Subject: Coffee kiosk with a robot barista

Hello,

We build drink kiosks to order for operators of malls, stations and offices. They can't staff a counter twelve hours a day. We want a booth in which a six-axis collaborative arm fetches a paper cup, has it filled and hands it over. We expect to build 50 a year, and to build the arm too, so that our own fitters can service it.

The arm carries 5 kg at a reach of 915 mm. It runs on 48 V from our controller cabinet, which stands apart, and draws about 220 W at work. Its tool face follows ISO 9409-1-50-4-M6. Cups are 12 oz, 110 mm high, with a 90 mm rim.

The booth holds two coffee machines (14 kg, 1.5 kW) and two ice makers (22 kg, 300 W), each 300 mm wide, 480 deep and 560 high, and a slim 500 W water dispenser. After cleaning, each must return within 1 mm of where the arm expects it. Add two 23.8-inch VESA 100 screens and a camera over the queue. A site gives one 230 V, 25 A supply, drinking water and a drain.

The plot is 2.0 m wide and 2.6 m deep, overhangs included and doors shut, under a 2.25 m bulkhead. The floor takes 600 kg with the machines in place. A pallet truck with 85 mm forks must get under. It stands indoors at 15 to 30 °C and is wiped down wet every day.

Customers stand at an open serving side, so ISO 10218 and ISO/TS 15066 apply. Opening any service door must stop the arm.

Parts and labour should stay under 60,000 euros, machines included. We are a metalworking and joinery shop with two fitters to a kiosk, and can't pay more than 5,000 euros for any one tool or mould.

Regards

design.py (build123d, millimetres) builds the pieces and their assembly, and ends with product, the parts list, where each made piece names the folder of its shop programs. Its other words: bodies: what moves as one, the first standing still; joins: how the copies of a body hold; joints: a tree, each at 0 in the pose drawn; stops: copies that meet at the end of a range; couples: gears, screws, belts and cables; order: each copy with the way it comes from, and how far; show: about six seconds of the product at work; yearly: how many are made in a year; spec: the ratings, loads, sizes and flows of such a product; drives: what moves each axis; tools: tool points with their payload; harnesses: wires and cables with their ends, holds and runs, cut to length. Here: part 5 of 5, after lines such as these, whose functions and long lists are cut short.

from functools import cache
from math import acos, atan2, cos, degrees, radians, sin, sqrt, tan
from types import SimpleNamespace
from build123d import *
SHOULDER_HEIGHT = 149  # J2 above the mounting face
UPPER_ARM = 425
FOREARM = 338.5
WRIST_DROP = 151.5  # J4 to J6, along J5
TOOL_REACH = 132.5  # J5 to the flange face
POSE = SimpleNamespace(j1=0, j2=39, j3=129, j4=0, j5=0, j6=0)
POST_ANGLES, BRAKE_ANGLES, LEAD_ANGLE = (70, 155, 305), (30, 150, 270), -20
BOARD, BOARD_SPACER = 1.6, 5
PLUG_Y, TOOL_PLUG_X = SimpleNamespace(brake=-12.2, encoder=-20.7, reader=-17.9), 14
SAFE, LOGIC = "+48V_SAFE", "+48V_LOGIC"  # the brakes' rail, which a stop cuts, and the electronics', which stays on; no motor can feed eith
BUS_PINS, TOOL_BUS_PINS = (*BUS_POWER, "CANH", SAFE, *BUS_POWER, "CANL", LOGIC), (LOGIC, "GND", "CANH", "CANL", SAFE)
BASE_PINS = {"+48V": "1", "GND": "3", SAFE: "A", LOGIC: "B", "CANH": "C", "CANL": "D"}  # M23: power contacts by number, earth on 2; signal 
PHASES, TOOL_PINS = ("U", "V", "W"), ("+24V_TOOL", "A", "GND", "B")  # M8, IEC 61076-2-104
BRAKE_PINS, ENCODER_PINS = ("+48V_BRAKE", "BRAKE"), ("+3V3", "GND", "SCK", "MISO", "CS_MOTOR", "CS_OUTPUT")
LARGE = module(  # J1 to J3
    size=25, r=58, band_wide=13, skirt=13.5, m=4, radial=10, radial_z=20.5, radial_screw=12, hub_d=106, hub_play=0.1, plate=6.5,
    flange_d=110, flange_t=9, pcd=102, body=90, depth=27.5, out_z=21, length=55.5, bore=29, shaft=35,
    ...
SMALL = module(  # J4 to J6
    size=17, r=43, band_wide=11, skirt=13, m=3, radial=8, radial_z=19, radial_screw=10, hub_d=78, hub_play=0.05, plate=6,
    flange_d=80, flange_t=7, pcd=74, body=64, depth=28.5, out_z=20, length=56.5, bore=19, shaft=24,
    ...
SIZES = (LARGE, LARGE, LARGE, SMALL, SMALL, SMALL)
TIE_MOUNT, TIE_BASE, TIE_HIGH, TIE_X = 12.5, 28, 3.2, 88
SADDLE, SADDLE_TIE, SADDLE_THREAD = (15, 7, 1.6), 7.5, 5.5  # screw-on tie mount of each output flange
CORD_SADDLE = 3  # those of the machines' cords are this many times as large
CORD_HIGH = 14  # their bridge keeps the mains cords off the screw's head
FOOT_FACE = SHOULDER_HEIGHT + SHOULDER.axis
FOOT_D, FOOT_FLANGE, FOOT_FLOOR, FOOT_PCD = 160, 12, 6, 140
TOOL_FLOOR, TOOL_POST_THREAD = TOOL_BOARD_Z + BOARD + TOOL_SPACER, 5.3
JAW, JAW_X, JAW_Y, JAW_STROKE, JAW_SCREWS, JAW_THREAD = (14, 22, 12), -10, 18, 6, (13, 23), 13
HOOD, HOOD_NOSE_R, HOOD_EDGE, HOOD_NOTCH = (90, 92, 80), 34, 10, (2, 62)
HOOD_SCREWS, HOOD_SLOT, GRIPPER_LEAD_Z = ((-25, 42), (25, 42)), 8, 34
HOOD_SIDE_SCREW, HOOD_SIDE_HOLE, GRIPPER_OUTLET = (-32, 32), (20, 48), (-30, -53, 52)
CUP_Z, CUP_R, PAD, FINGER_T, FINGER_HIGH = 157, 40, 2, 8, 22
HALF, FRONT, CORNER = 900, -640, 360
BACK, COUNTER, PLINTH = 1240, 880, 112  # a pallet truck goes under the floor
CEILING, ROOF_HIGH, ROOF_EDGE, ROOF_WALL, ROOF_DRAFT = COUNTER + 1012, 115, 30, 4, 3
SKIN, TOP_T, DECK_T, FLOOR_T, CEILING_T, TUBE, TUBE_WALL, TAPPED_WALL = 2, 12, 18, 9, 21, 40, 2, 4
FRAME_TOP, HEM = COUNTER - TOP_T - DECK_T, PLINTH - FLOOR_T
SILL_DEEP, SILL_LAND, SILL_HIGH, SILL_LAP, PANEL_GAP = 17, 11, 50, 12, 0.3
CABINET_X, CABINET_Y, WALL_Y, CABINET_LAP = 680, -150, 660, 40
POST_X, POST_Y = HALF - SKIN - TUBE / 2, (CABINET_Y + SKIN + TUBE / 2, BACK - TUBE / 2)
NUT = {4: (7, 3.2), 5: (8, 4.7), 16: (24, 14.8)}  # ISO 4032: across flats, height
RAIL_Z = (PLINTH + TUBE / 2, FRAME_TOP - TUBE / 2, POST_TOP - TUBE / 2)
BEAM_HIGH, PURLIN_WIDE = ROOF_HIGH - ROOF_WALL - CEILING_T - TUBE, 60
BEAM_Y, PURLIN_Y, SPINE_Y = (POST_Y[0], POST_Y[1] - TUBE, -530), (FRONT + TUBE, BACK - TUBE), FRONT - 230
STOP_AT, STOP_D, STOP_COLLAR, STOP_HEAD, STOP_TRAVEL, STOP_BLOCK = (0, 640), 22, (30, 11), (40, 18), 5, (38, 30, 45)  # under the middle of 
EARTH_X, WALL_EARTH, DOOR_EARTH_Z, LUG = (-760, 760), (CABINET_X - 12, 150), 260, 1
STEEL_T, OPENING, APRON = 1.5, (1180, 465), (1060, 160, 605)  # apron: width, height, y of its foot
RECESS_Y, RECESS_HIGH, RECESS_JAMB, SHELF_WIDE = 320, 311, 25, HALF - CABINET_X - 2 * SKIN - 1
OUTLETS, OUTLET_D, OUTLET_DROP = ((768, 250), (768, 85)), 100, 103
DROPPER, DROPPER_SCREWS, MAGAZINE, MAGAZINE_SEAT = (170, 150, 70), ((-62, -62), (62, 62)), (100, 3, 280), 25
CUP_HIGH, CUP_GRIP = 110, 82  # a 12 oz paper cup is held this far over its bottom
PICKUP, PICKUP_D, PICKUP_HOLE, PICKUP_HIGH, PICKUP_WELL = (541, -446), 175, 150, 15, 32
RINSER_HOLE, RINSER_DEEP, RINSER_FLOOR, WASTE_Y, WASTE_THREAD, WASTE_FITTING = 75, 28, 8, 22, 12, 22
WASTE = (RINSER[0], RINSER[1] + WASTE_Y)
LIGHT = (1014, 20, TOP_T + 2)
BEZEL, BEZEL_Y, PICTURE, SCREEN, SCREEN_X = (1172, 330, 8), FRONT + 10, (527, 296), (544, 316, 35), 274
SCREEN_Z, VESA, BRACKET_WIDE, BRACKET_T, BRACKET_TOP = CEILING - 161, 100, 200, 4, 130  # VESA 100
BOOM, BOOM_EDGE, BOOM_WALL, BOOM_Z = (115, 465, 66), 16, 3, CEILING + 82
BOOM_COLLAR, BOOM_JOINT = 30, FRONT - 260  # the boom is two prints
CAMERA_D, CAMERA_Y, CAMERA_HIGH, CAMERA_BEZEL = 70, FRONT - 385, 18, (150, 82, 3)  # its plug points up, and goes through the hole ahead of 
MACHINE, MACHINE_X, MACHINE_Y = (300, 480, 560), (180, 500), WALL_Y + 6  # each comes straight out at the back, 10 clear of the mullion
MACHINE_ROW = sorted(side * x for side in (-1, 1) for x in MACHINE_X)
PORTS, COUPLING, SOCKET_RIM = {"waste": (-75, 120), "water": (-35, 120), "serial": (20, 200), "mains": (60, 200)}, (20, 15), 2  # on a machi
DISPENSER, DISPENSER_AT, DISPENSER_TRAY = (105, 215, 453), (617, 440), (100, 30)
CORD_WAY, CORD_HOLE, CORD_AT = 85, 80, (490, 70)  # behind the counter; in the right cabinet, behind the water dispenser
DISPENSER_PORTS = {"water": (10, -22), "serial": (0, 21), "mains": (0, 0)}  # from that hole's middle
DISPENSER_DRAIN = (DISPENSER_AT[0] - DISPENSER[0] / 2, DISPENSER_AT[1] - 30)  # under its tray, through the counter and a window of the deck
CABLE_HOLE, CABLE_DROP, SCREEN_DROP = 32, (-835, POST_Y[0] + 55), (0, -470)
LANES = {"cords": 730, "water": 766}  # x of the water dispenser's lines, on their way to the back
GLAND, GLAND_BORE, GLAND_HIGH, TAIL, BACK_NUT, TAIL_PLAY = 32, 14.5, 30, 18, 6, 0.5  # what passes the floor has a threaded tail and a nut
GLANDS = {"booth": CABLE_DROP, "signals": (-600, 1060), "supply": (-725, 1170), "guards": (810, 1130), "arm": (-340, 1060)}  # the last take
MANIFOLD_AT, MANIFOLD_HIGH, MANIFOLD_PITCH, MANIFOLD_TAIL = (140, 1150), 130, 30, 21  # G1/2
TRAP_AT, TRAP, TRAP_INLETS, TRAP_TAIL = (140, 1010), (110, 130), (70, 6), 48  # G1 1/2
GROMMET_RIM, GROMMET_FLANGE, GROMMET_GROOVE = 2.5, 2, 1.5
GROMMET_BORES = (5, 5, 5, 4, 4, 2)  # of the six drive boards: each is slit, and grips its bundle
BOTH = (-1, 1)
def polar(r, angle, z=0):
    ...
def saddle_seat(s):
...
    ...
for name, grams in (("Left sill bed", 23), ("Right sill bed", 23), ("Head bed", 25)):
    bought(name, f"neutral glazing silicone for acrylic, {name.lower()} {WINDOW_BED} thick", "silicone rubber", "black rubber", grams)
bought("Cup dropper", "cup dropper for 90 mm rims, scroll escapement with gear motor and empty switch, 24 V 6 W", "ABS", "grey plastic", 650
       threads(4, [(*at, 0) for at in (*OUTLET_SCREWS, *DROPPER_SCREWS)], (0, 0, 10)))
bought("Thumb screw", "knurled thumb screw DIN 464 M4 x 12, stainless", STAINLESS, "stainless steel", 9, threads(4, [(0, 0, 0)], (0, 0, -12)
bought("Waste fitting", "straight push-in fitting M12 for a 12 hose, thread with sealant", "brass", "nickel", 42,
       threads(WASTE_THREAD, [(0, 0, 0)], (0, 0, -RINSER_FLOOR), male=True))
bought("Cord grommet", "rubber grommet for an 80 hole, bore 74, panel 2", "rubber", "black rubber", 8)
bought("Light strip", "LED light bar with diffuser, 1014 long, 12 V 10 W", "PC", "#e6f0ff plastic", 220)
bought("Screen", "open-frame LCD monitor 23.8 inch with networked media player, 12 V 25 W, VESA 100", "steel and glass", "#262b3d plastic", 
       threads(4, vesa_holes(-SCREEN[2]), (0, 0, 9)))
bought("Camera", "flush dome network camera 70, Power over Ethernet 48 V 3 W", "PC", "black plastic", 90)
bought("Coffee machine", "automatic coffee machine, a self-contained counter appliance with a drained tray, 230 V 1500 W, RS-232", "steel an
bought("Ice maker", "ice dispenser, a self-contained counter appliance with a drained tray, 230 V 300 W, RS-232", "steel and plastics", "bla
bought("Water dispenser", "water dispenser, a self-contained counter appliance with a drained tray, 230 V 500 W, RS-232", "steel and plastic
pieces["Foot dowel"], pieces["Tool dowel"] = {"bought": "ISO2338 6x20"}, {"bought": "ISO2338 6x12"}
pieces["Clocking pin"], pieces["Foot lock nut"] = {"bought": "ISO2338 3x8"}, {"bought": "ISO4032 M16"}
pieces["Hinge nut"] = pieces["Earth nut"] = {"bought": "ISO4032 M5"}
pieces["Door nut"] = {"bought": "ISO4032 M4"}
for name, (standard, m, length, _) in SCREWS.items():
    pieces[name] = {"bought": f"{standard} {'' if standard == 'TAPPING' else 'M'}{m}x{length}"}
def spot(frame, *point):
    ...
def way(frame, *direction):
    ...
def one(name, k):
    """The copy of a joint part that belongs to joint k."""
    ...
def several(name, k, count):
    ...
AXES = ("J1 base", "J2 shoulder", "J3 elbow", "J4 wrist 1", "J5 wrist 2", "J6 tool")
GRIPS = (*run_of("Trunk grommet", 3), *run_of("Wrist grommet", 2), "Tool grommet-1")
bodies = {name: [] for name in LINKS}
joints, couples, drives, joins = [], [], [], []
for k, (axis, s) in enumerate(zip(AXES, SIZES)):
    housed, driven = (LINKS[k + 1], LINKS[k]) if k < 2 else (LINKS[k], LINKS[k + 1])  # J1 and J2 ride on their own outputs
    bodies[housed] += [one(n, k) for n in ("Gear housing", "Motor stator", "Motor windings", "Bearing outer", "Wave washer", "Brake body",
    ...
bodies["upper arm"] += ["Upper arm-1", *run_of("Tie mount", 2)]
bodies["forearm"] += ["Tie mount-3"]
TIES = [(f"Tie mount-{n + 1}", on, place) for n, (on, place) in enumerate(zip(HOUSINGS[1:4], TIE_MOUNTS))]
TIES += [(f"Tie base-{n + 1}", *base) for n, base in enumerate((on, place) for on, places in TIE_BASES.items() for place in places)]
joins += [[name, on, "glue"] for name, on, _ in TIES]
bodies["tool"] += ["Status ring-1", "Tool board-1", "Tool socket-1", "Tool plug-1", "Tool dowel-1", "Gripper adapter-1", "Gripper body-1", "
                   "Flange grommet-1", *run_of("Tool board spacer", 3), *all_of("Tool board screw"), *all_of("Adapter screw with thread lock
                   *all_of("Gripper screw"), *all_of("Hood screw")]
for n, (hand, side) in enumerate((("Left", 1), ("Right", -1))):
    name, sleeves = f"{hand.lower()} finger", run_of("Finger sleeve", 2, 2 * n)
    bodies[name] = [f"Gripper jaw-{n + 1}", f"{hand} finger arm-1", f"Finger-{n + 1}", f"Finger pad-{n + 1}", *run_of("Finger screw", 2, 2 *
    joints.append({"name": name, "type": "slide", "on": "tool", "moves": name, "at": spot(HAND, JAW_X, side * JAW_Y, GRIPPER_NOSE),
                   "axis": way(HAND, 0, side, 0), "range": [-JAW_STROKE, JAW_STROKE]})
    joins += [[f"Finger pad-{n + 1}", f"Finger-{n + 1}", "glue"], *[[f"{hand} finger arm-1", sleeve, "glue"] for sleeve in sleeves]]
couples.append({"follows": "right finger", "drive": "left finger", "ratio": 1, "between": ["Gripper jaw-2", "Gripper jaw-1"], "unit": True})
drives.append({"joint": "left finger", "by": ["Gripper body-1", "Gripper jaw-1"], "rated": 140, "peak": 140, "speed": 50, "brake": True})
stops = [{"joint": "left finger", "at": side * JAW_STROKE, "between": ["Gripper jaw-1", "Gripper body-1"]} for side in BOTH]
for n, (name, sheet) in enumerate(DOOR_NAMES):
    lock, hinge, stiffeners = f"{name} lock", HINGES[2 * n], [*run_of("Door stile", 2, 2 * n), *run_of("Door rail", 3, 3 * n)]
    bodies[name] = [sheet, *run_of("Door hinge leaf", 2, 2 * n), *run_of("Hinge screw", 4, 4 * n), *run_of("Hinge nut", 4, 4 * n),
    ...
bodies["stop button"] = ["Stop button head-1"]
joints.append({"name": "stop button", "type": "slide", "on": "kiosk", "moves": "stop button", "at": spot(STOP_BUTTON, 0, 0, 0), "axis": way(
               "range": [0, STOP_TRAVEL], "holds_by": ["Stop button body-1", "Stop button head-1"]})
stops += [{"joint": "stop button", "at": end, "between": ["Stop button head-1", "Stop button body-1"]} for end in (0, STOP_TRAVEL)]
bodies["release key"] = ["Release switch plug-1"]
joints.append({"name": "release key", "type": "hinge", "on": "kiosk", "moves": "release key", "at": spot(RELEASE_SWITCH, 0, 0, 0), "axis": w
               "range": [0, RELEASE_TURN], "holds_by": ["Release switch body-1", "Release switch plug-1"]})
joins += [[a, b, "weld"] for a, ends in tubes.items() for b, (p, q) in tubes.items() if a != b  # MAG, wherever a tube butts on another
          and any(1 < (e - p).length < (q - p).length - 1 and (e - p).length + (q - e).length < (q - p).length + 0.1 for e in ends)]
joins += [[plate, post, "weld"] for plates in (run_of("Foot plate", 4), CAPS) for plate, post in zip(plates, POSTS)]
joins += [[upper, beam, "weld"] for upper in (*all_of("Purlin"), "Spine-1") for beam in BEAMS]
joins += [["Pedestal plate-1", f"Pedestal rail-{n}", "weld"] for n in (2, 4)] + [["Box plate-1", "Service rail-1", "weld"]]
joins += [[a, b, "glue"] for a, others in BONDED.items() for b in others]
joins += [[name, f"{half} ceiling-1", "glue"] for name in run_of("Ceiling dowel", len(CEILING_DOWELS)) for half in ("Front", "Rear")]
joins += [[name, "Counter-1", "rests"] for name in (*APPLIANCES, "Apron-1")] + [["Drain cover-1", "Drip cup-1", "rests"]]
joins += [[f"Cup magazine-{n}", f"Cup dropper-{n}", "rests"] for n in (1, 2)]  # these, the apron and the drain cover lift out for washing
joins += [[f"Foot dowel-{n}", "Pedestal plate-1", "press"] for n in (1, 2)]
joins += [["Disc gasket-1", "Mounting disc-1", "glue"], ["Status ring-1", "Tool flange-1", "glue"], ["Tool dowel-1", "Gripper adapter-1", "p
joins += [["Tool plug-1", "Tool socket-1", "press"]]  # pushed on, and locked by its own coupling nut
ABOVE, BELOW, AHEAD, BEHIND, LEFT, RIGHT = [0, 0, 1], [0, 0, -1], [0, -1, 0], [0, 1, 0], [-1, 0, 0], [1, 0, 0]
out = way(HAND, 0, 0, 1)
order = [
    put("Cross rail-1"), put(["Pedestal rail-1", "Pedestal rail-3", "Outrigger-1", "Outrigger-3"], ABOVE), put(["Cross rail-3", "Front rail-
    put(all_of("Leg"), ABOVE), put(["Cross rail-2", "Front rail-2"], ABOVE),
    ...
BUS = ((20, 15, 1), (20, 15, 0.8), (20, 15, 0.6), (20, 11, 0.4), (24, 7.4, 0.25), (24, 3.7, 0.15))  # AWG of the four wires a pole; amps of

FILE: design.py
LOGIC_AMPS, CAN_D = 0.5, 1.8
WIRE_COLOURS, CAN_COLOURS = {"+48V": "red", "GND": "black", SAFE: "orange", LOGIC: "violet"}, {"CANH": "yellow", "CANL": "green"}
TOOL_CORES = list(zip(TOOL_PINS, ("brown", "white", "blue", "black"), (0.5, 0.03, 0.5, 0.03)))
BOARDS = [one("Drive board", k) for k in range(6)]


def socket_on(k, ref):
    bus_plug = {"fitted_in_place": True} if ref in ("J1", "J2") else {}  # Nano-Fit; its contacts are pushed in after threading
    motor_plug = {"fitted_in_place": True} if ref == "J3" and SIZES[k] is LARGE else {}  # MR30, soldered on once the leads are through their slot
    return {"board": BOARDS[k], "ref": ref, "out": way(DRIVE[k], 1, 0, 0), "keyed": "by their places: the lead from the shaft to the inner socket",
            **bus_plug, **motor_plug}


def through_shaft(k):
    """From the board's inner socket through its grommet and along the axis, and in a bow to the output flange's saddle."""
    s, r = SIZES[k], saddle_seat(SIZES[k]).position.X
    arch, twist = s.bus_lengths
    return [arch, spot(DRIVE[k], -s.bus_mouth / 4, 0, s.board - BOARD - 8), "grip", twist, spot(DRIVE[k], 0, 0, s.tube_end + 6),
            spot(DRIVE[k], 0, 0, s.tube_top - 6), spot(OUTPUT[k], 2, -r / 5, s.top + 15), spot(OUTPUT[k], r / 2, -r / 2, s.top + 14), "saddle"]


def backward(run):
    """The same two stretches, from the saddle to the board."""
    k = run.index("grip")
    return ["saddle", run[k + 1], *run[-2:k + 1:-1], "grip", *run[:k]]


def joint_holds(k):
    grip = lambda copy, place: {"by": copy, "at": spot(place, 0, 0, -GROMMET_GROOVE / 2), "along": way(place, 0, 0, 1)}
    if k == len(SADDLES):
        return {"grip": grip(GRIPS[k], GROMMETS[k]), "flange": grip("Flange grommet-1", FLANGE_GROMMET)}
    at = spot(SADDLES[k], SADDLE_TIE, 0, TIE_HIGH + GROMMET_BORES[k] / 2 + 0.5)
    return {"grip": grip(GRIPS[k], GROMMETS[k]),
            "saddle": {"tie": f"Tie saddle-{k + 1}", "at": at, "along": way(SADDLES[k], 1, 0, 0), "after": f"Board screw-{3 * k + 3}"}}


def tie(on, n=0, half=2.5):
    """A bundle of this radius on a copy's nth mount."""
    name, _, place = [mount for mount in TIES if mount[1] == on][n]
    return {"tie": name, "at": spot(place, 0, 0, TIE_HIGH + half), "along": way(place, 1, 0, 0)}


def can_pair(a_pins, b_pins):
    """Two fine-stranded wires with a lay of 12 and no jacket: a joint's full turn adds one twist to the fourteen or more that lie in it."""
    return {"kind": "2x0.14 twisted pair, flex PTFE torsion cable", "d": CAN_D, "from": "a", "to": "b",
            "cores": [[net, str(a_pins[net]), str(b_pins[net]), colour, 0.03] for net, colour in CAN_COLOURS.items()]}


def numbered(nets):
    return {net: i for i, net in enumerate(nets, 1)}


def bus(n, after, a, b, run, holds, sleeved=()):
    """sleeved: the two holds between which it lies along a beam, in a braided sleeve."""
    (gauge, amps, safe_amps), run = BUS[n], ["a", *run, "b"]
    first, last = map(run.index, sleeved or ("a", "b"))
    runs = [run[:first + 1], {"via": run[first:last + 1], "cover": "braid"}, run[last:]] if sleeved else [run]
    share = BUS_PINS.count("GND")
    wires = {"+48V": (gauge, amps / share), "GND": (gauge, (amps + safe_amps + LOGIC_AMPS) / share), SAFE: (26, safe_amps), LOGIC: (26, LOGIC_AMPS)}
    # At the base socket the four wires of a pole, 2.1 mm2 together, are welded into one end and crimped in one power contact.
    return {"name": f"Bus {n + 1}", "after": after, "ends": {"a": a, "b": b}, "holds": holds, "runs": runs,
            "wires": [[f"{SMALL.onward}>{net}" if n > 3 and net == "+48V" else net, f"a.{i if n else BASE_PINS[net]}", f"b.{i}",
                       f"AWG{wires[net][0]} flex PTFE {WIRE_COLOURS[net]}", wires[net][1]] for i, net in enumerate(BUS_PINS, 1) if net in wires],
            "cables": [can_pair(numbered(BUS_PINS) if n else BASE_PINS, numbered(BUS_PINS))]}

def joint_leads(k):
    s, frame, after = SIZES[k], DRIVE[k], f"Board screw-{3 * k + 3}"
    at, top, (motor, brake, encoder) = lambda *p: spot(frame, *p), s.board - BOARD, s.leads
    outward = lambda angle, z=0: way(frame, *polar(1, angle, z))
    return [
        {"name": f"Motor {k + 1}", "after": after,
         "ends": {"m": {"on": one("Motor windings", k), "by": "lead", "at": at(*polar(s.stator / 2 - s.rim, LEAD_ANGLE, s.stack_end - s.coil)),
                        "out": outward(LEAD_ANGLE, -1), "row": outward(LEAD_ANGLE + 90), "pitch": 2.1},
                  "b": socket_on(k, "J3")},
         "runs": [["m", motor, at(*lead_slot(s)[1][:2], s.wall - 1), at(1.55 * s.board_edge, -s.motor_y, top + 4), "b"]],
         "wires": [[net, f"m.{i + 1}", f"b.{i + 1}", f"AWG{s.motor_gauge} PTFE {colour}", s.motor_amps]
                   for i, (net, colour) in enumerate(zip(PHASES, ("red", "white", "black")))]},
        {"name": f"Brake {k + 1}", "after": after,
         "ends": {"m": {"on": one("Brake body", k), "by": "lead", "at": at(*polar(s.brake_d / 2, 15, s.wall - s.brake_t + 3)), "out": outward(15),
                        "row": outward(105), "pitch": 1.2}, "b": socket_on(k, "J4")},
         "runs": [["m", brake, at(s.board_edge + 8, -PLUG_Y.brake, top + 7), "b"]],
         "wires": [[net, f"m.{i + 1}", f"b.{i + 1}", "AWG26 PTFE blue", round(48 / s.brake_ohms, 2)] for i, net in enumerate(BRAKE_PINS)]},
        {"name": f"Encoder {k + 1}", "after": after,
         "ends": {"m": {"on": one("Encoder reader", k), "by": "JST SH 6", "at": at(s.board_edge, -PLUG_Y.reader, s.reader - BOARD - 1.5),
                        "out": outward(0), "row": outward(-90), "keyed": "the lead is the same both ways"}, "b": socket_on(k, "J5")},
         "runs": [["m", encoder, at(s.board_edge + 6, -PLUG_Y.encoder - 1.5, top + 1.8), "b"]],
         "wires": [[net, f"m.{i + 1}", f"b.{i + 1}", f"AWG30 PTFE {colour}", 0.04]
                   for i, (net, colour) in enumerate(zip(ENCODER_PINS, ("red", "black", "yellow", "green", "white", "grey")))]}]


def last_link_screw(k):
    return several("Link screw", k, SIZES[k].radial)[-1]


MAINS_CORES = (("L", "brown"), ("N", "blue"), ("PE", "green-yellow"))
CABLES = {  # kind, diameter, and the net and colour of each core
    "power": ("2x0.5 cable", 4.2, (("+12V", "red"), ("GND", "black"))),
    "network": ("Cat6 cable", 4.5, ()),
    "mains": ("3x1.5 cable", 7.1, MAINS_CORES),
    "serial": ("3x0.25 screened cable", 5, (("TX", "white"), ("RX", "brown"), ("GND", "green"))),
    "dropper": ("4x0.25 cable", 4.5, (("+24V", "brown"), ("DROP", "white"), ("GND", "blue"), ("EMPTY", "black"))),
    "stop": ("4x0.5 cable", 5.7, (("STOP1_OUT", "brown"), ("STOP1_IN", "white"), ("STOP2_OUT", "blue"), ("STOP2_IN", "black"))),
    "release": ("4x0.25 cable", 4.5, (("KEY1_OUT", "brown"), ("KEY1_IN", "white"), ("KEY2_OUT", "blue"), ("KEY2_IN", "black"))),
    "guard": ("4x0.5 cable", 5.7, (("GUARD1_OUT", "brown"), ("GUARD1_IN", "white"), ("GUARD2_OUT", "blue"), ("GUARD2_IN", "black"))),
    "fan": ("3x0.25 flex cable", 4.4, (("+24V", "red"), ("GND", "black"), ("SPEED", "yellow"))),
    "supply": ("3x4 rubber cable", 14, MAINS_CORES),
    "water": ("PE drinking water hose 8x6", 8, ()),
    "waste": ("PU hose 12x9", 12, ())}
SERIAL_PINS = {"TX": 2, "RX": 3, "GND": 5}  # RS-232 on a D-sub 9
EARTH_WIRE = "4 mm2 flex green-yellow"
IN_ROW = (("Ice maker-1", 1.3), ("Coffee machine-1", 6.5), ("Coffee machine-2", 6.5), ("Ice maker-2", 1.3), ("Water dispenser-1", 2.2))  # from the left; amps


def cable(sort, a, b, amps=0, first=0):
    """Its cores reach end b on the pins that follow this first one."""
    kind, d, cores = CABLES[sort]
    cores = [[net, str(SERIAL_PINS[net] if sort == "serial" else i), str(first + i), colour, 0 if net == "PE" else amps] for i, (net, colour) in enumerate(cores, 1)]
    return {"kind": kind, "d": d, "from": a, "to": b, **({"cores": cores} if cores else {"amps": amps} if amps else {})}


def to_floor(name, after, gland, leads, holds, runs):
    """A harness that leaves by a gland in the floor. leads: for each end its kind of cable, its amps and the end."""
    cables, at, grip, tip = [], GLANDS[gland], PLINTH + 0.75 * GLAND_HIGH, PLINTH - 2 * TAIL
    for end, (sort, amps, _) in leads.items():
        cables.append(cable(sort, end, "out", amps, sum(len(c.get("cores", ())) for c in cables)))
    ends = {end: lead[2] for end, lead in leads.items()} | {"out": {"by": "open", "at": [*at, tip], "out": ABOVE}}
    holds = holds | {"gland": {"by": f"Cable gland-{numbered(GLANDS)[gland]}", "at": [*at, grip], "along": BELOW}}
    return {"name": name, "after": after, "ends": ends, "holds": holds, "runs": [*runs, ["gland", grip - tip, "out"]], "cables": cables}


def port(on, by, at, out, **more):
    return {"on": on, "by": by, "at": list(at), "out": out, **more}


def m8_plug(on, mouth, pins=4):
    return port(on, f"M8 {pins}", spot(mouth, 0, 0, 0), way(mouth, 0, 0, 1), keyed="each lead reaches only its own unit")


def box_end(tip):
    """The cores go on through this gland to their terminals, which aren't drawn."""
    return port("Mains box-1", "screw", spot(BOX * tip, 0, 0, 0), way(BOX * tip, 0, 0, 1), row=BEHIND, pitch=3)


def booth_leads():
    """From the screens and the camera over the ceiling, from light and switches under the counter, down the front left post and out through the floor."""
    (x, y), over, rear = CABLE_DROP, CEILING + CEILING_T + 16, BEZEL_Y + SCREEN[2]
    leads = {"camera": ("network", 0.07, port("Camera-1", "RJ45", spot(CAMERA, 0, 0, CAMERA_HIGH), ABOVE)),
             "light": ("power", 0.85, port("Light strip-1", "lead", (LIGHT_LEAD[0], FRONT + SILL_DEEP + LIGHT[1] - 4, COUNTER - TOP_T), [0, 0.8, -0.6]))}
    holds = {f"c{n}": tie("Front ceiling-1", n, 6) | {"after": "Ceiling screw-4"} for n in range(3)}
    holds |= {f"p{n}": tie("Post-1", n, 6.5) for n in range(5)} | {f"d{n}": tie("Front deck-1", n, 5) for n in range(3)}
    holds |= {"f0": tie("Front rail-2", 0, 4.5), "f1": tie("Outrigger-2", 0, 4.5)}
    runs = [["camera", 700, [0, BOOM_JOINT, BOOM_Z - 15], [0, FRONT, BOOM_Z - 20], [-45, BEAM_Y[2], over + BEAM_HIGH - 8], "c0"],
            {"via": ["c0", 290, "c1", 285, "c2", 570, [x + 20, BEAM_Y[0], over + BEAM_HIGH], [x, y, CEILING + CEILING_T], [x, y, CEILING - 30], "p0", 325, "p1", 325,
                     "p2", 460, [x, y, COUNTER + 20], [x, y, RAIL_Z[1] - 30], "p3", 305, "p4", 220, "gland"], "cover": "ties"},
            ["light", 155, [*LIGHT_LEAD, FRAME_TOP - 5], "d0", 165, "d1", 155, "d2", 325, [x + 20, POST_Y[0] - 10, RAIL_Z[1] - 60], "p3"],
            ["stop", 240, "f0", 315, "f1", 260, "d1"], ["release", 320, "f0"]]
    for sort, name, place in (("stop", "Stop button", STOP_BUTTON), ("release", "Release switch", RELEASE_SWITCH)):
        leads[sort] = (sort, 0.05, port(f"{name} contacts-1", "ferrule", spot(place, 0, STOP_BLOCK[1] / 2, -38), ABOVE, row=RIGHT, pitch=6))
    for n, side in enumerate(BOTH, 1):
        for sort, amps, plug, z, lane, length in (("power", 2.1, "barrel", 70, -5, 435), ("network", 0, "RJ45", 30, 5, 465)):
            at = (side * (SCREEN_X - 120), rear, SCREEN_Z + z)
            leads[f"{sort}{n}"] = (sort, amps, port(f"Screen-{n}", plug, at, BEHIND, keyed="either plug suits either screen"))
            runs.append([f"{sort}{n}", length, *[[5 * side, SCREEN_DROP[1] + lane, z] for z in (CEILING - 10, over)], "c0"])
    return to_floor("Booth", "Boom head-1", "booth", leads, holds, runs)


def earth_lug(n, out):
    """Between the nuts of a sheet's stud, or under a screw of the frame."""
    seat = EARTH_NUTS[n] * Pos(0, 0, NUT[5][1]) if n < len(EARTH_STUDS) else SCREWS["Earth screw"][3][n] * Pos(0, 0, -LUG)
    return port(f"Earth screw-{n + 1}", "ring M5", spot(seat, 0, 0, 0), out, row=way(seat, 0, 0, 1))


def bond(name, after, a, b, *run):
    return {"name": name, "after": after, "ends": {"a": a, "b": b}, "runs": [["a", *run, "b"]], "wires": [["PE", "a.1", "b.1", EARTH_WIRE]]}


def machine_port(n, sort):
    """One of the lines at the nth machine's back; the water dispenser's pass the right cabinet's grommet."""
    by, (u, z) = {"mains": "C13", "serial": "D-sub 9"}.get(sort, "fitting"), (PORTS if n < len(MACHINE_ROW) else DISPENSER_PORTS)[sort]
    rim, keyed = COUPLING[1] if by == "fitting" else SOCKET_RIM, "each lead reaches only its own machine"
    if n == len(MACHINE_ROW):
        return port(IN_ROW[n][0], by, (DISPENSER_AT[0] + DISPENSER[0] / 2 + rim, CORD_AT[0] + u, COUNTER + CORD_AT[1] + z), RIGHT, row=BEHIND, keyed=keyed)
    angled = {} if by == "fitting" else {"exit": BELOW}
    return port(IN_ROW[n][0], by, (MACHINE_ROW[n] + u, MACHINE_Y + MACHINE[1] + rim, COUNTER + z), BEHIND, row=RIGHT, keyed=keyed, **angled)


def machine_leads():
    """From the right cabinet and the machines along the service rail: cords and the wall's earth to the mains box, signals on to the floor."""
    leads = {f"serial{n}": ("serial", 0.01, machine_port(n, "serial")) for n in range(len(IN_ROW))}
    leads |= {f"dropper{n}": ("dropper", 0.25, m8_plug(f"Cup dropper-{n}", place * Pos(0, 0, SKIN) * DROPPER_SOCKET)) for n, place in enumerate(UNDER_SHELF, 1)}
    holds = {f"s{n}": {"tie": f"Cord saddle-{n + 1}", "at": spot(place, CORD_SADDLE * SADDLE_TIE, 0, CORD_HIGH + 13 - n), "along": LEFT}
             for n, place in enumerate(CORD_SADDLES)}
    holds |= {"t0": tie("Right cabinet-1", 0, 4.5), "t1": tie("Counter-1", 0, 7), "t2": tie("Counter-1", 1, 7)}
    x, drop = LANES["cords"], lambda x: [x, BACK - CORD_WAY + 35, RAIL_Z[1]]
    runs = [["dropper1", 190, "t0"], ["dropper2", 360, spot(UNDER_SHELF[0], -75, 0, DROPPER[2] + 60), "t0"], ["t0", 505, [x - 10, WALL_Y - 60, COUNTER + 150], "t1"],
            ["mains4", 320, "t1"], ["serial4", 320, "t1"], ["wall", 195, "t1"],
            {"via": ["t1", 245, "t2", 490, [x, BACK - CORD_WAY, COUNTER + 35], drop(x - 40), "s3", 325, "s2", 365, "s1", 325, "s0", 760, "gland"], "cover": "ties"},
            *[[f"{sort}{n}", 380, drop(x + PORTS[sort][0] + 15), f"s{n}"] for n, x in enumerate(MACHINE_ROW) for sort in ("mains", "serial")],
            *[["s0", 120 + 20 * n, f"box{n}"] for n in range(len(CORD_GLANDS))]]
    harness = to_floor("Machines", "Water dispenser-1", "signals", leads, holds, runs)
    harness["ends"] |= {f"box{n}": box_end(tip) for n, tip in enumerate(CORD_GLANDS)}
    harness["ends"] |= {f"mains{n}": machine_port(n, "mains") for n in range(len(IN_ROW))} | {"wall": earth_lug(2, BELOW)}
    harness["cables"] += [cable("mains", f"mains{n}", f"box{n}", amps) for n, (_, amps) in enumerate(IN_ROW)]
    return harness | {"wires": [["PE", "wall.1", f"box{len(IN_ROW)}.1", EARTH_WIRE]]}


def door_leads():
    """The fans, each across its door's hinge, and the three guard switches: along the top rail and down the rear right post."""
    leads = {f"fan{n}": ("fan", 0.6, m8_plug(f"Fan-{n}", place * INSIDE * FAN_SOCKET, 3)) for n, place in enumerate(FANS, 1)}
    leads |= {f"guard{n}": ("guard", 0.05, m8_plug(f"Guard switch-{n}", place * GUARD_SOCKET)) for n, place in enumerate(GUARDS, 1)}
    holds = {f"{key}{n}": tie(on, n, half) for key, on, half in (
        ("left", "Door stile-2", 2.5), ("right", "Door stile-4", 2.5), ("corner", "Rear post-1", 2.5), ("r", "Top rail-1", 5.5), ("p", "Rear post-2", 7),
        ("b", "Side batten-9", 3)) for n in range(len(TIE_BASES[on]))}
    runs = [["fan1", 320, "left0", 285, "corner0", 240, [60 - POST_X, POST_Y[1] - 35, RAIL_Z[2] - 25], "r0", 345, "r1", 345, "r2"],
            ["fan2", 320, "right0", 285, "p2"], ["guard1", 160, "r2"], ["guard2", 285, "r3"], ["guard3", 170, "b0", 345, "b1", 345, "b2", 345, "b3", 240, "p0"],
            {"via": ["r2", 345, "r3", 345, "r4", 265, "p0", 225, "p1", 225, "p2", 325, "p3", 325, "p4", 305, "p5", 240, "gland"], "cover": "ties"}]
    return to_floor("Doors", "@right side", "guards", leads, holds, runs)


def hose(name, sort, a, b, holds, *run):
    return {"name": name, "after": "Water dispenser-1", "ends": {"a": a, "b": b}, "holds": holds, "runs": [["a", *run, "b"]], "cables": [cable(sort, "a", "b")]}


def trap_inlet(k):
    return port("Waste trap-1", "fitting", spot(Pos(*TRAP_AT, PLINTH), *WASTE_INLETS[k]), ABOVE)


def machine_hoses(n, lengths):
    """The hoses at a machine's back: its feed from the manifold and, on the four large ones, its drain, which falls to the trap."""
    far = (port("Water manifold-1", "fitting", spot(Pos(*MANIFOLD_AT, PLINTH), *WATER_OUTLETS[n]), ABOVE), trap_inlet(len(MACHINE_ROW) - n))
    for k, sort in enumerate(("water", "waste")[:len(lengths)]):
        holds, run = {"rail": tie("Service rail-1", k * len(IN_ROW) + n, CABLES[sort][1] / 2)}, [220]
        if n == len(MACHINE_ROW):
            holds |= {f"t{i}": tie("Counter-1", 2 + i, CABLES[sort][1] / 2) for i in (0, 1)}
            run = [340, "t0", 245, "t1", 260, [LANES[sort], BACK - CORD_WAY, COUNTER + 35]]
        yield hose(f"{sort.title()} {n + 1}", sort, machine_port(n, sort), far[k], holds, *run, "rail", lengths[k])


harnesses = [
    *[lead for k in range(6) for lead in joint_leads(k)],
    bus(0, last_link_screw(0), {"on": "Base socket-1", "by": "lead", "at": spot(FOOT, 0, 0, FOOT_FACE - FOOT_FLOOR), "out": ABOVE,
                                "pins": {pin: spot(FOOT, *polar(4.5, 60 * i, FOOT_FACE - FOOT_FLOOR)) for i, pin in enumerate(BASE_PINS.values())}},
        socket_on(0, "J1"), [95, spot(FOOT, 3, 12, FOOT_FACE - 20), spot(FOOT, 22, 32, FOOT_FACE - 26), *backward(through_shaft(0))], joint_holds(0)),
    bus(1, last_link_screw(1), socket_on(0, "J2"), socket_on(1, "J1"), [55, spot(OUTPUT[1], 38, 14, LARGE.top + 16), *backward(through_shaft(1))], joint_holds(1)),
    bus(2, "Board screw-9", socket_on(1, "J2"), socket_on(2, "J2"), [60, "t1", 260, "t2", 60], {"t1": tie("Upper arm-1"), "t2": tie("Upper arm-1", 1)},
        ("t1", "t2")),
    bus(3, last_link_screw(2), socket_on(2, "J1"), socket_on(3, "J2"),
        [*through_shaft(2), 345, spot(OUTPUT[2], 15, 32, LARGE.top + 25), spot(DRIVE[3], FOREARM - 45, 0, -45), "t", 60],
        joint_holds(2) | {"t": tie("Forearm-1")}, ("saddle", "t")),
    *[bus(k + 1, last_link_screw(k), socket_on(k, "J1"), socket_on(k + 1, "J2"), [*through_shaft(k), length, spot(OUTPUT[k], 26, 14, SMALL.top + 10)], joint_holds(k))
      for k, length in ((3, 43), (4, 55))],
    {"name": "Bus 7", "after": last_link_screw(5), "ends": {"a": socket_on(5, "J1"), "b": {"board": "Tool board-1", "ref": "J1", "after": "Tool board-1"}},
     "holds": joint_holds(5),  # no motor supply runs here: the five wires are twisted together, the CAN pair side by side
     "runs": [["a", *through_shaft(5)[:3]], {"via": ["grip", 120, "flange"], "cover": "twisted"}, ["flange", 20, spot(FLANGE_GROMMET, 0, -5, 6), "b"]],
     "wires": [[net, f"a.{numbered(BUS_PINS)[net]}", f"b.{i}", f"AWG26 flex PTFE {(WIRE_COLOURS | CAN_COLOURS)[net]}", 0.35 if net in (LOGIC, "GND") else 0.03]
               for net, i in numbered(TOOL_BUS_PINS).items()]},

    {"name": "Tool socket", "after": "Tool socket-1",
     "ends": {"a": {"on": "Tool socket-1", "by": "lead", "at": spot(OUTPUT[5] * TOOL_SOCKET, 0, 0, -6), "out": way(HAND, -1, 0, 0),
                    "row": way(HAND, 0, 1, 0), "pitch": 1.2},
              "b": {"board": "Tool board-1", "ref": "J2", "out": way(HAND, 1, 0, 0)}},
     "runs": [["a", 55, *[spot(OUTPUT[5], x, y, TOOL_FLOOR - 3) for x, y in ((31, -6), (29, -19), (23, -19), (23, -5))], "b"]],
     "wires": [[net, f"a.{i + 1}", f"b.{i + 1}", f"AWG28 PTFE {colour}", amps] for i, (net, colour, amps) in enumerate(TOOL_CORES)]},
    {"name": "Gripper lead", "after": "Gripper cover-1",
     "ends": {"a": {"on": "Tool socket-1", "drawn": "Tool plug-1", "by": "M8 4", "at": spot(OUTPUT[5] * TOOL_SOCKET, -24, 0, 22), "out": out,
                    "fitted_in_place": True},
              "b": {"on": "Gripper body-1", "by": "lead", "at": spot(HAND * Pos(GRIPPER_OUTLET), 16, 0, 0), "out": way(HAND, 1, 0, 0)}},
     "runs": [["a", 140, *[spot(HAND, *p) for p in ((HOOD[0] / 2, 0, GRIPPER_LEAD_Z), (29, -15, 54), (27, -34, 52),
                                                  (HOOD_SIDE_HOLE[0], -HOOD[1] / 2, HOOD_SIDE_HOLE[1]))], "b"]],
     "cables": [{"kind": "4x0.14 twisted-pair cable", "d": 3.9, "from": "a", "to": "b",
                 "cores": [[net, str(i + 1), str(i + 1), colour, amps] for i, (net, colour, amps) in enumerate(TOOL_CORES)]}]},
    booth_leads(), machine_leads(), door_leads(),
    to_floor("Supply", "Box screw-4", "supply", {"box": ("supply", 18, box_end(SUPPLY_GLAND))}, {}, [["box", 475, "gland"]]),
    *[line for n, lengths in enumerate(((925, 980), (700, 740), (595, 610), (685, 680), (880,))) for line in machine_hoses(n, lengths)],
    hose("Waste 5", "waste", port("Water dispenser-1", "fitting", (*DISPENSER_DRAIN, COUNTER - COUPLING[1]), BELOW), trap_inlet(0), {}, 1000),
    hose("Drip cup waste", "waste", port("Waste fitting-1", "fitting", (*WASTE, COUNTER - RINSER_DEEP - WASTE_FITTING), BELOW), trap_inlet(len(IN_ROW)), {}, 860),
    bond("Left door earth", "Lock cam-1", earth_lug(0, BELOW), earth_lug(4, LEFT), 190),
    bond("Right door earth", "Lock cam-2", earth_lug(1, BELOW), earth_lug(5, RIGHT), 190),
    # The arm is earthed by its socket and its foot; the side panels and the roof's frame by their screws, on faces left bare of paint.
    bond("Frame earth", "Box screw-4", earth_lug(6, BELOW), box_end(EARTH_GLAND), 120),
]


# ---------------------------------------------------------------- one cup of coffee
def carry(place, height, heading, back, seconds, tilt=0):
    """The joint angles that hold a cup upright, this far short of a place and this high over the counter."""
    wrist = Vector(place) - Vector(polar(TOOL_REACH + CUP_Z + back, heading))
    aside = DRIVE[4].position.X
    ahead, up = sqrt(wrist.length ** 2 - aside ** 2), COUNTER + height - JAW_X + WRIST_DROP - FRAME_TOP - SHOULDER_HEIGHT
    j3 = acos((ahead ** 2 + up ** 2 - UPPER_ARM ** 2 - FOREARM ** 2) / (2 * UPPER_ARM * FOREARM))
    j2 = degrees(atan2(FOREARM * sin(j3), UPPER_ARM + FOREARM * cos(j3)) - atan2(ahead, up)) - POSE.j2
    j1, j3 = degrees(atan2(wrist.Y, wrist.X) - atan2(ahead, aside)), degrees(j3) - POSE.j3
    return {"move": {axis: round(angle, 1) for axis, angle in zip(AXES, (j1, j2, j3, j3 - j2, heading - 90 - j1, tilt))}, "seconds": seconds}


def fingers(opening):
    return {"move": {"left finger": opening}, "seconds": 0.2}


SPOUT = (MACHINE_X[0], MACHINE_Y + 55)
TAKE = RECESS_HIGH - OUTLET_DROP - FINGER_HIGH
PULLED, FILL, SERVE = TAKE - CUP_HIGH + CUP_GRIP, APRON[1] + 58 + CUP_GRIP, CUP_GRIP - PICKUP_WELL
show = [
    carry(OUTLETS[1], TAKE, 0, 170, 0.7), carry(OUTLETS[1], TAKE, 0, 0, 0.4), fingers(0), fingers(-3),  # a cup drops into the pads, which then press it
    carry(OUTLETS[1], PULLED, 0, 0, 0.3), carry(OUTLETS[1], PULLED, 0, 200, 0.4),
    carry(SPOUT, FILL, 90, 200, 0.7), carry(SPOUT, FILL, 90, 0, 0.4), {"light": True, "seconds": 0.4},  # has it filled
    carry(SPOUT, FILL, 90, 200, 0.4), carry(SPOUT, FILL, 90, 200, 0.2, tilt=15), carry(SPOUT, FILL, 90, 200, 0.3, tilt=-15),  # swirls it
    carry(PICKUP, 170, -40, 120, 1.1), carry(PICKUP, 150, -40, 0, 0.35), carry(PICKUP, SERVE, -40, 0, 0.3), fingers(JAW_STROKE),  # serves it
    carry(PICKUP, SERVE, -40, 140, 0.35), {"move": dict.fromkeys([*AXES, "left finger"], 0), "seconds": 1.1},
]

product = {
    "name": "Barista kiosk with a six-axis collaborative robot arm",
    "yearly": 50,
    "pieces": pieces, "bodies": bodies, "joins": joins, "joints": joints, "couples": couples, "stops": stops, "drives": drives,
    "tools": [{"on": "Tool flange-1", "at": spot(HAND, 0, 0, 0), "payload_kg": 5}],
    "order": order, "harnesses": harnesses, "show": show,
    "spec": {"grams": 21000 + 1000 + 351000 + 77000, "volts": 48, "watts": 220, "mates": [["Tool flange-1", "PCD 50"], ["Screen bracket-1", "VESA 100"]]},
}
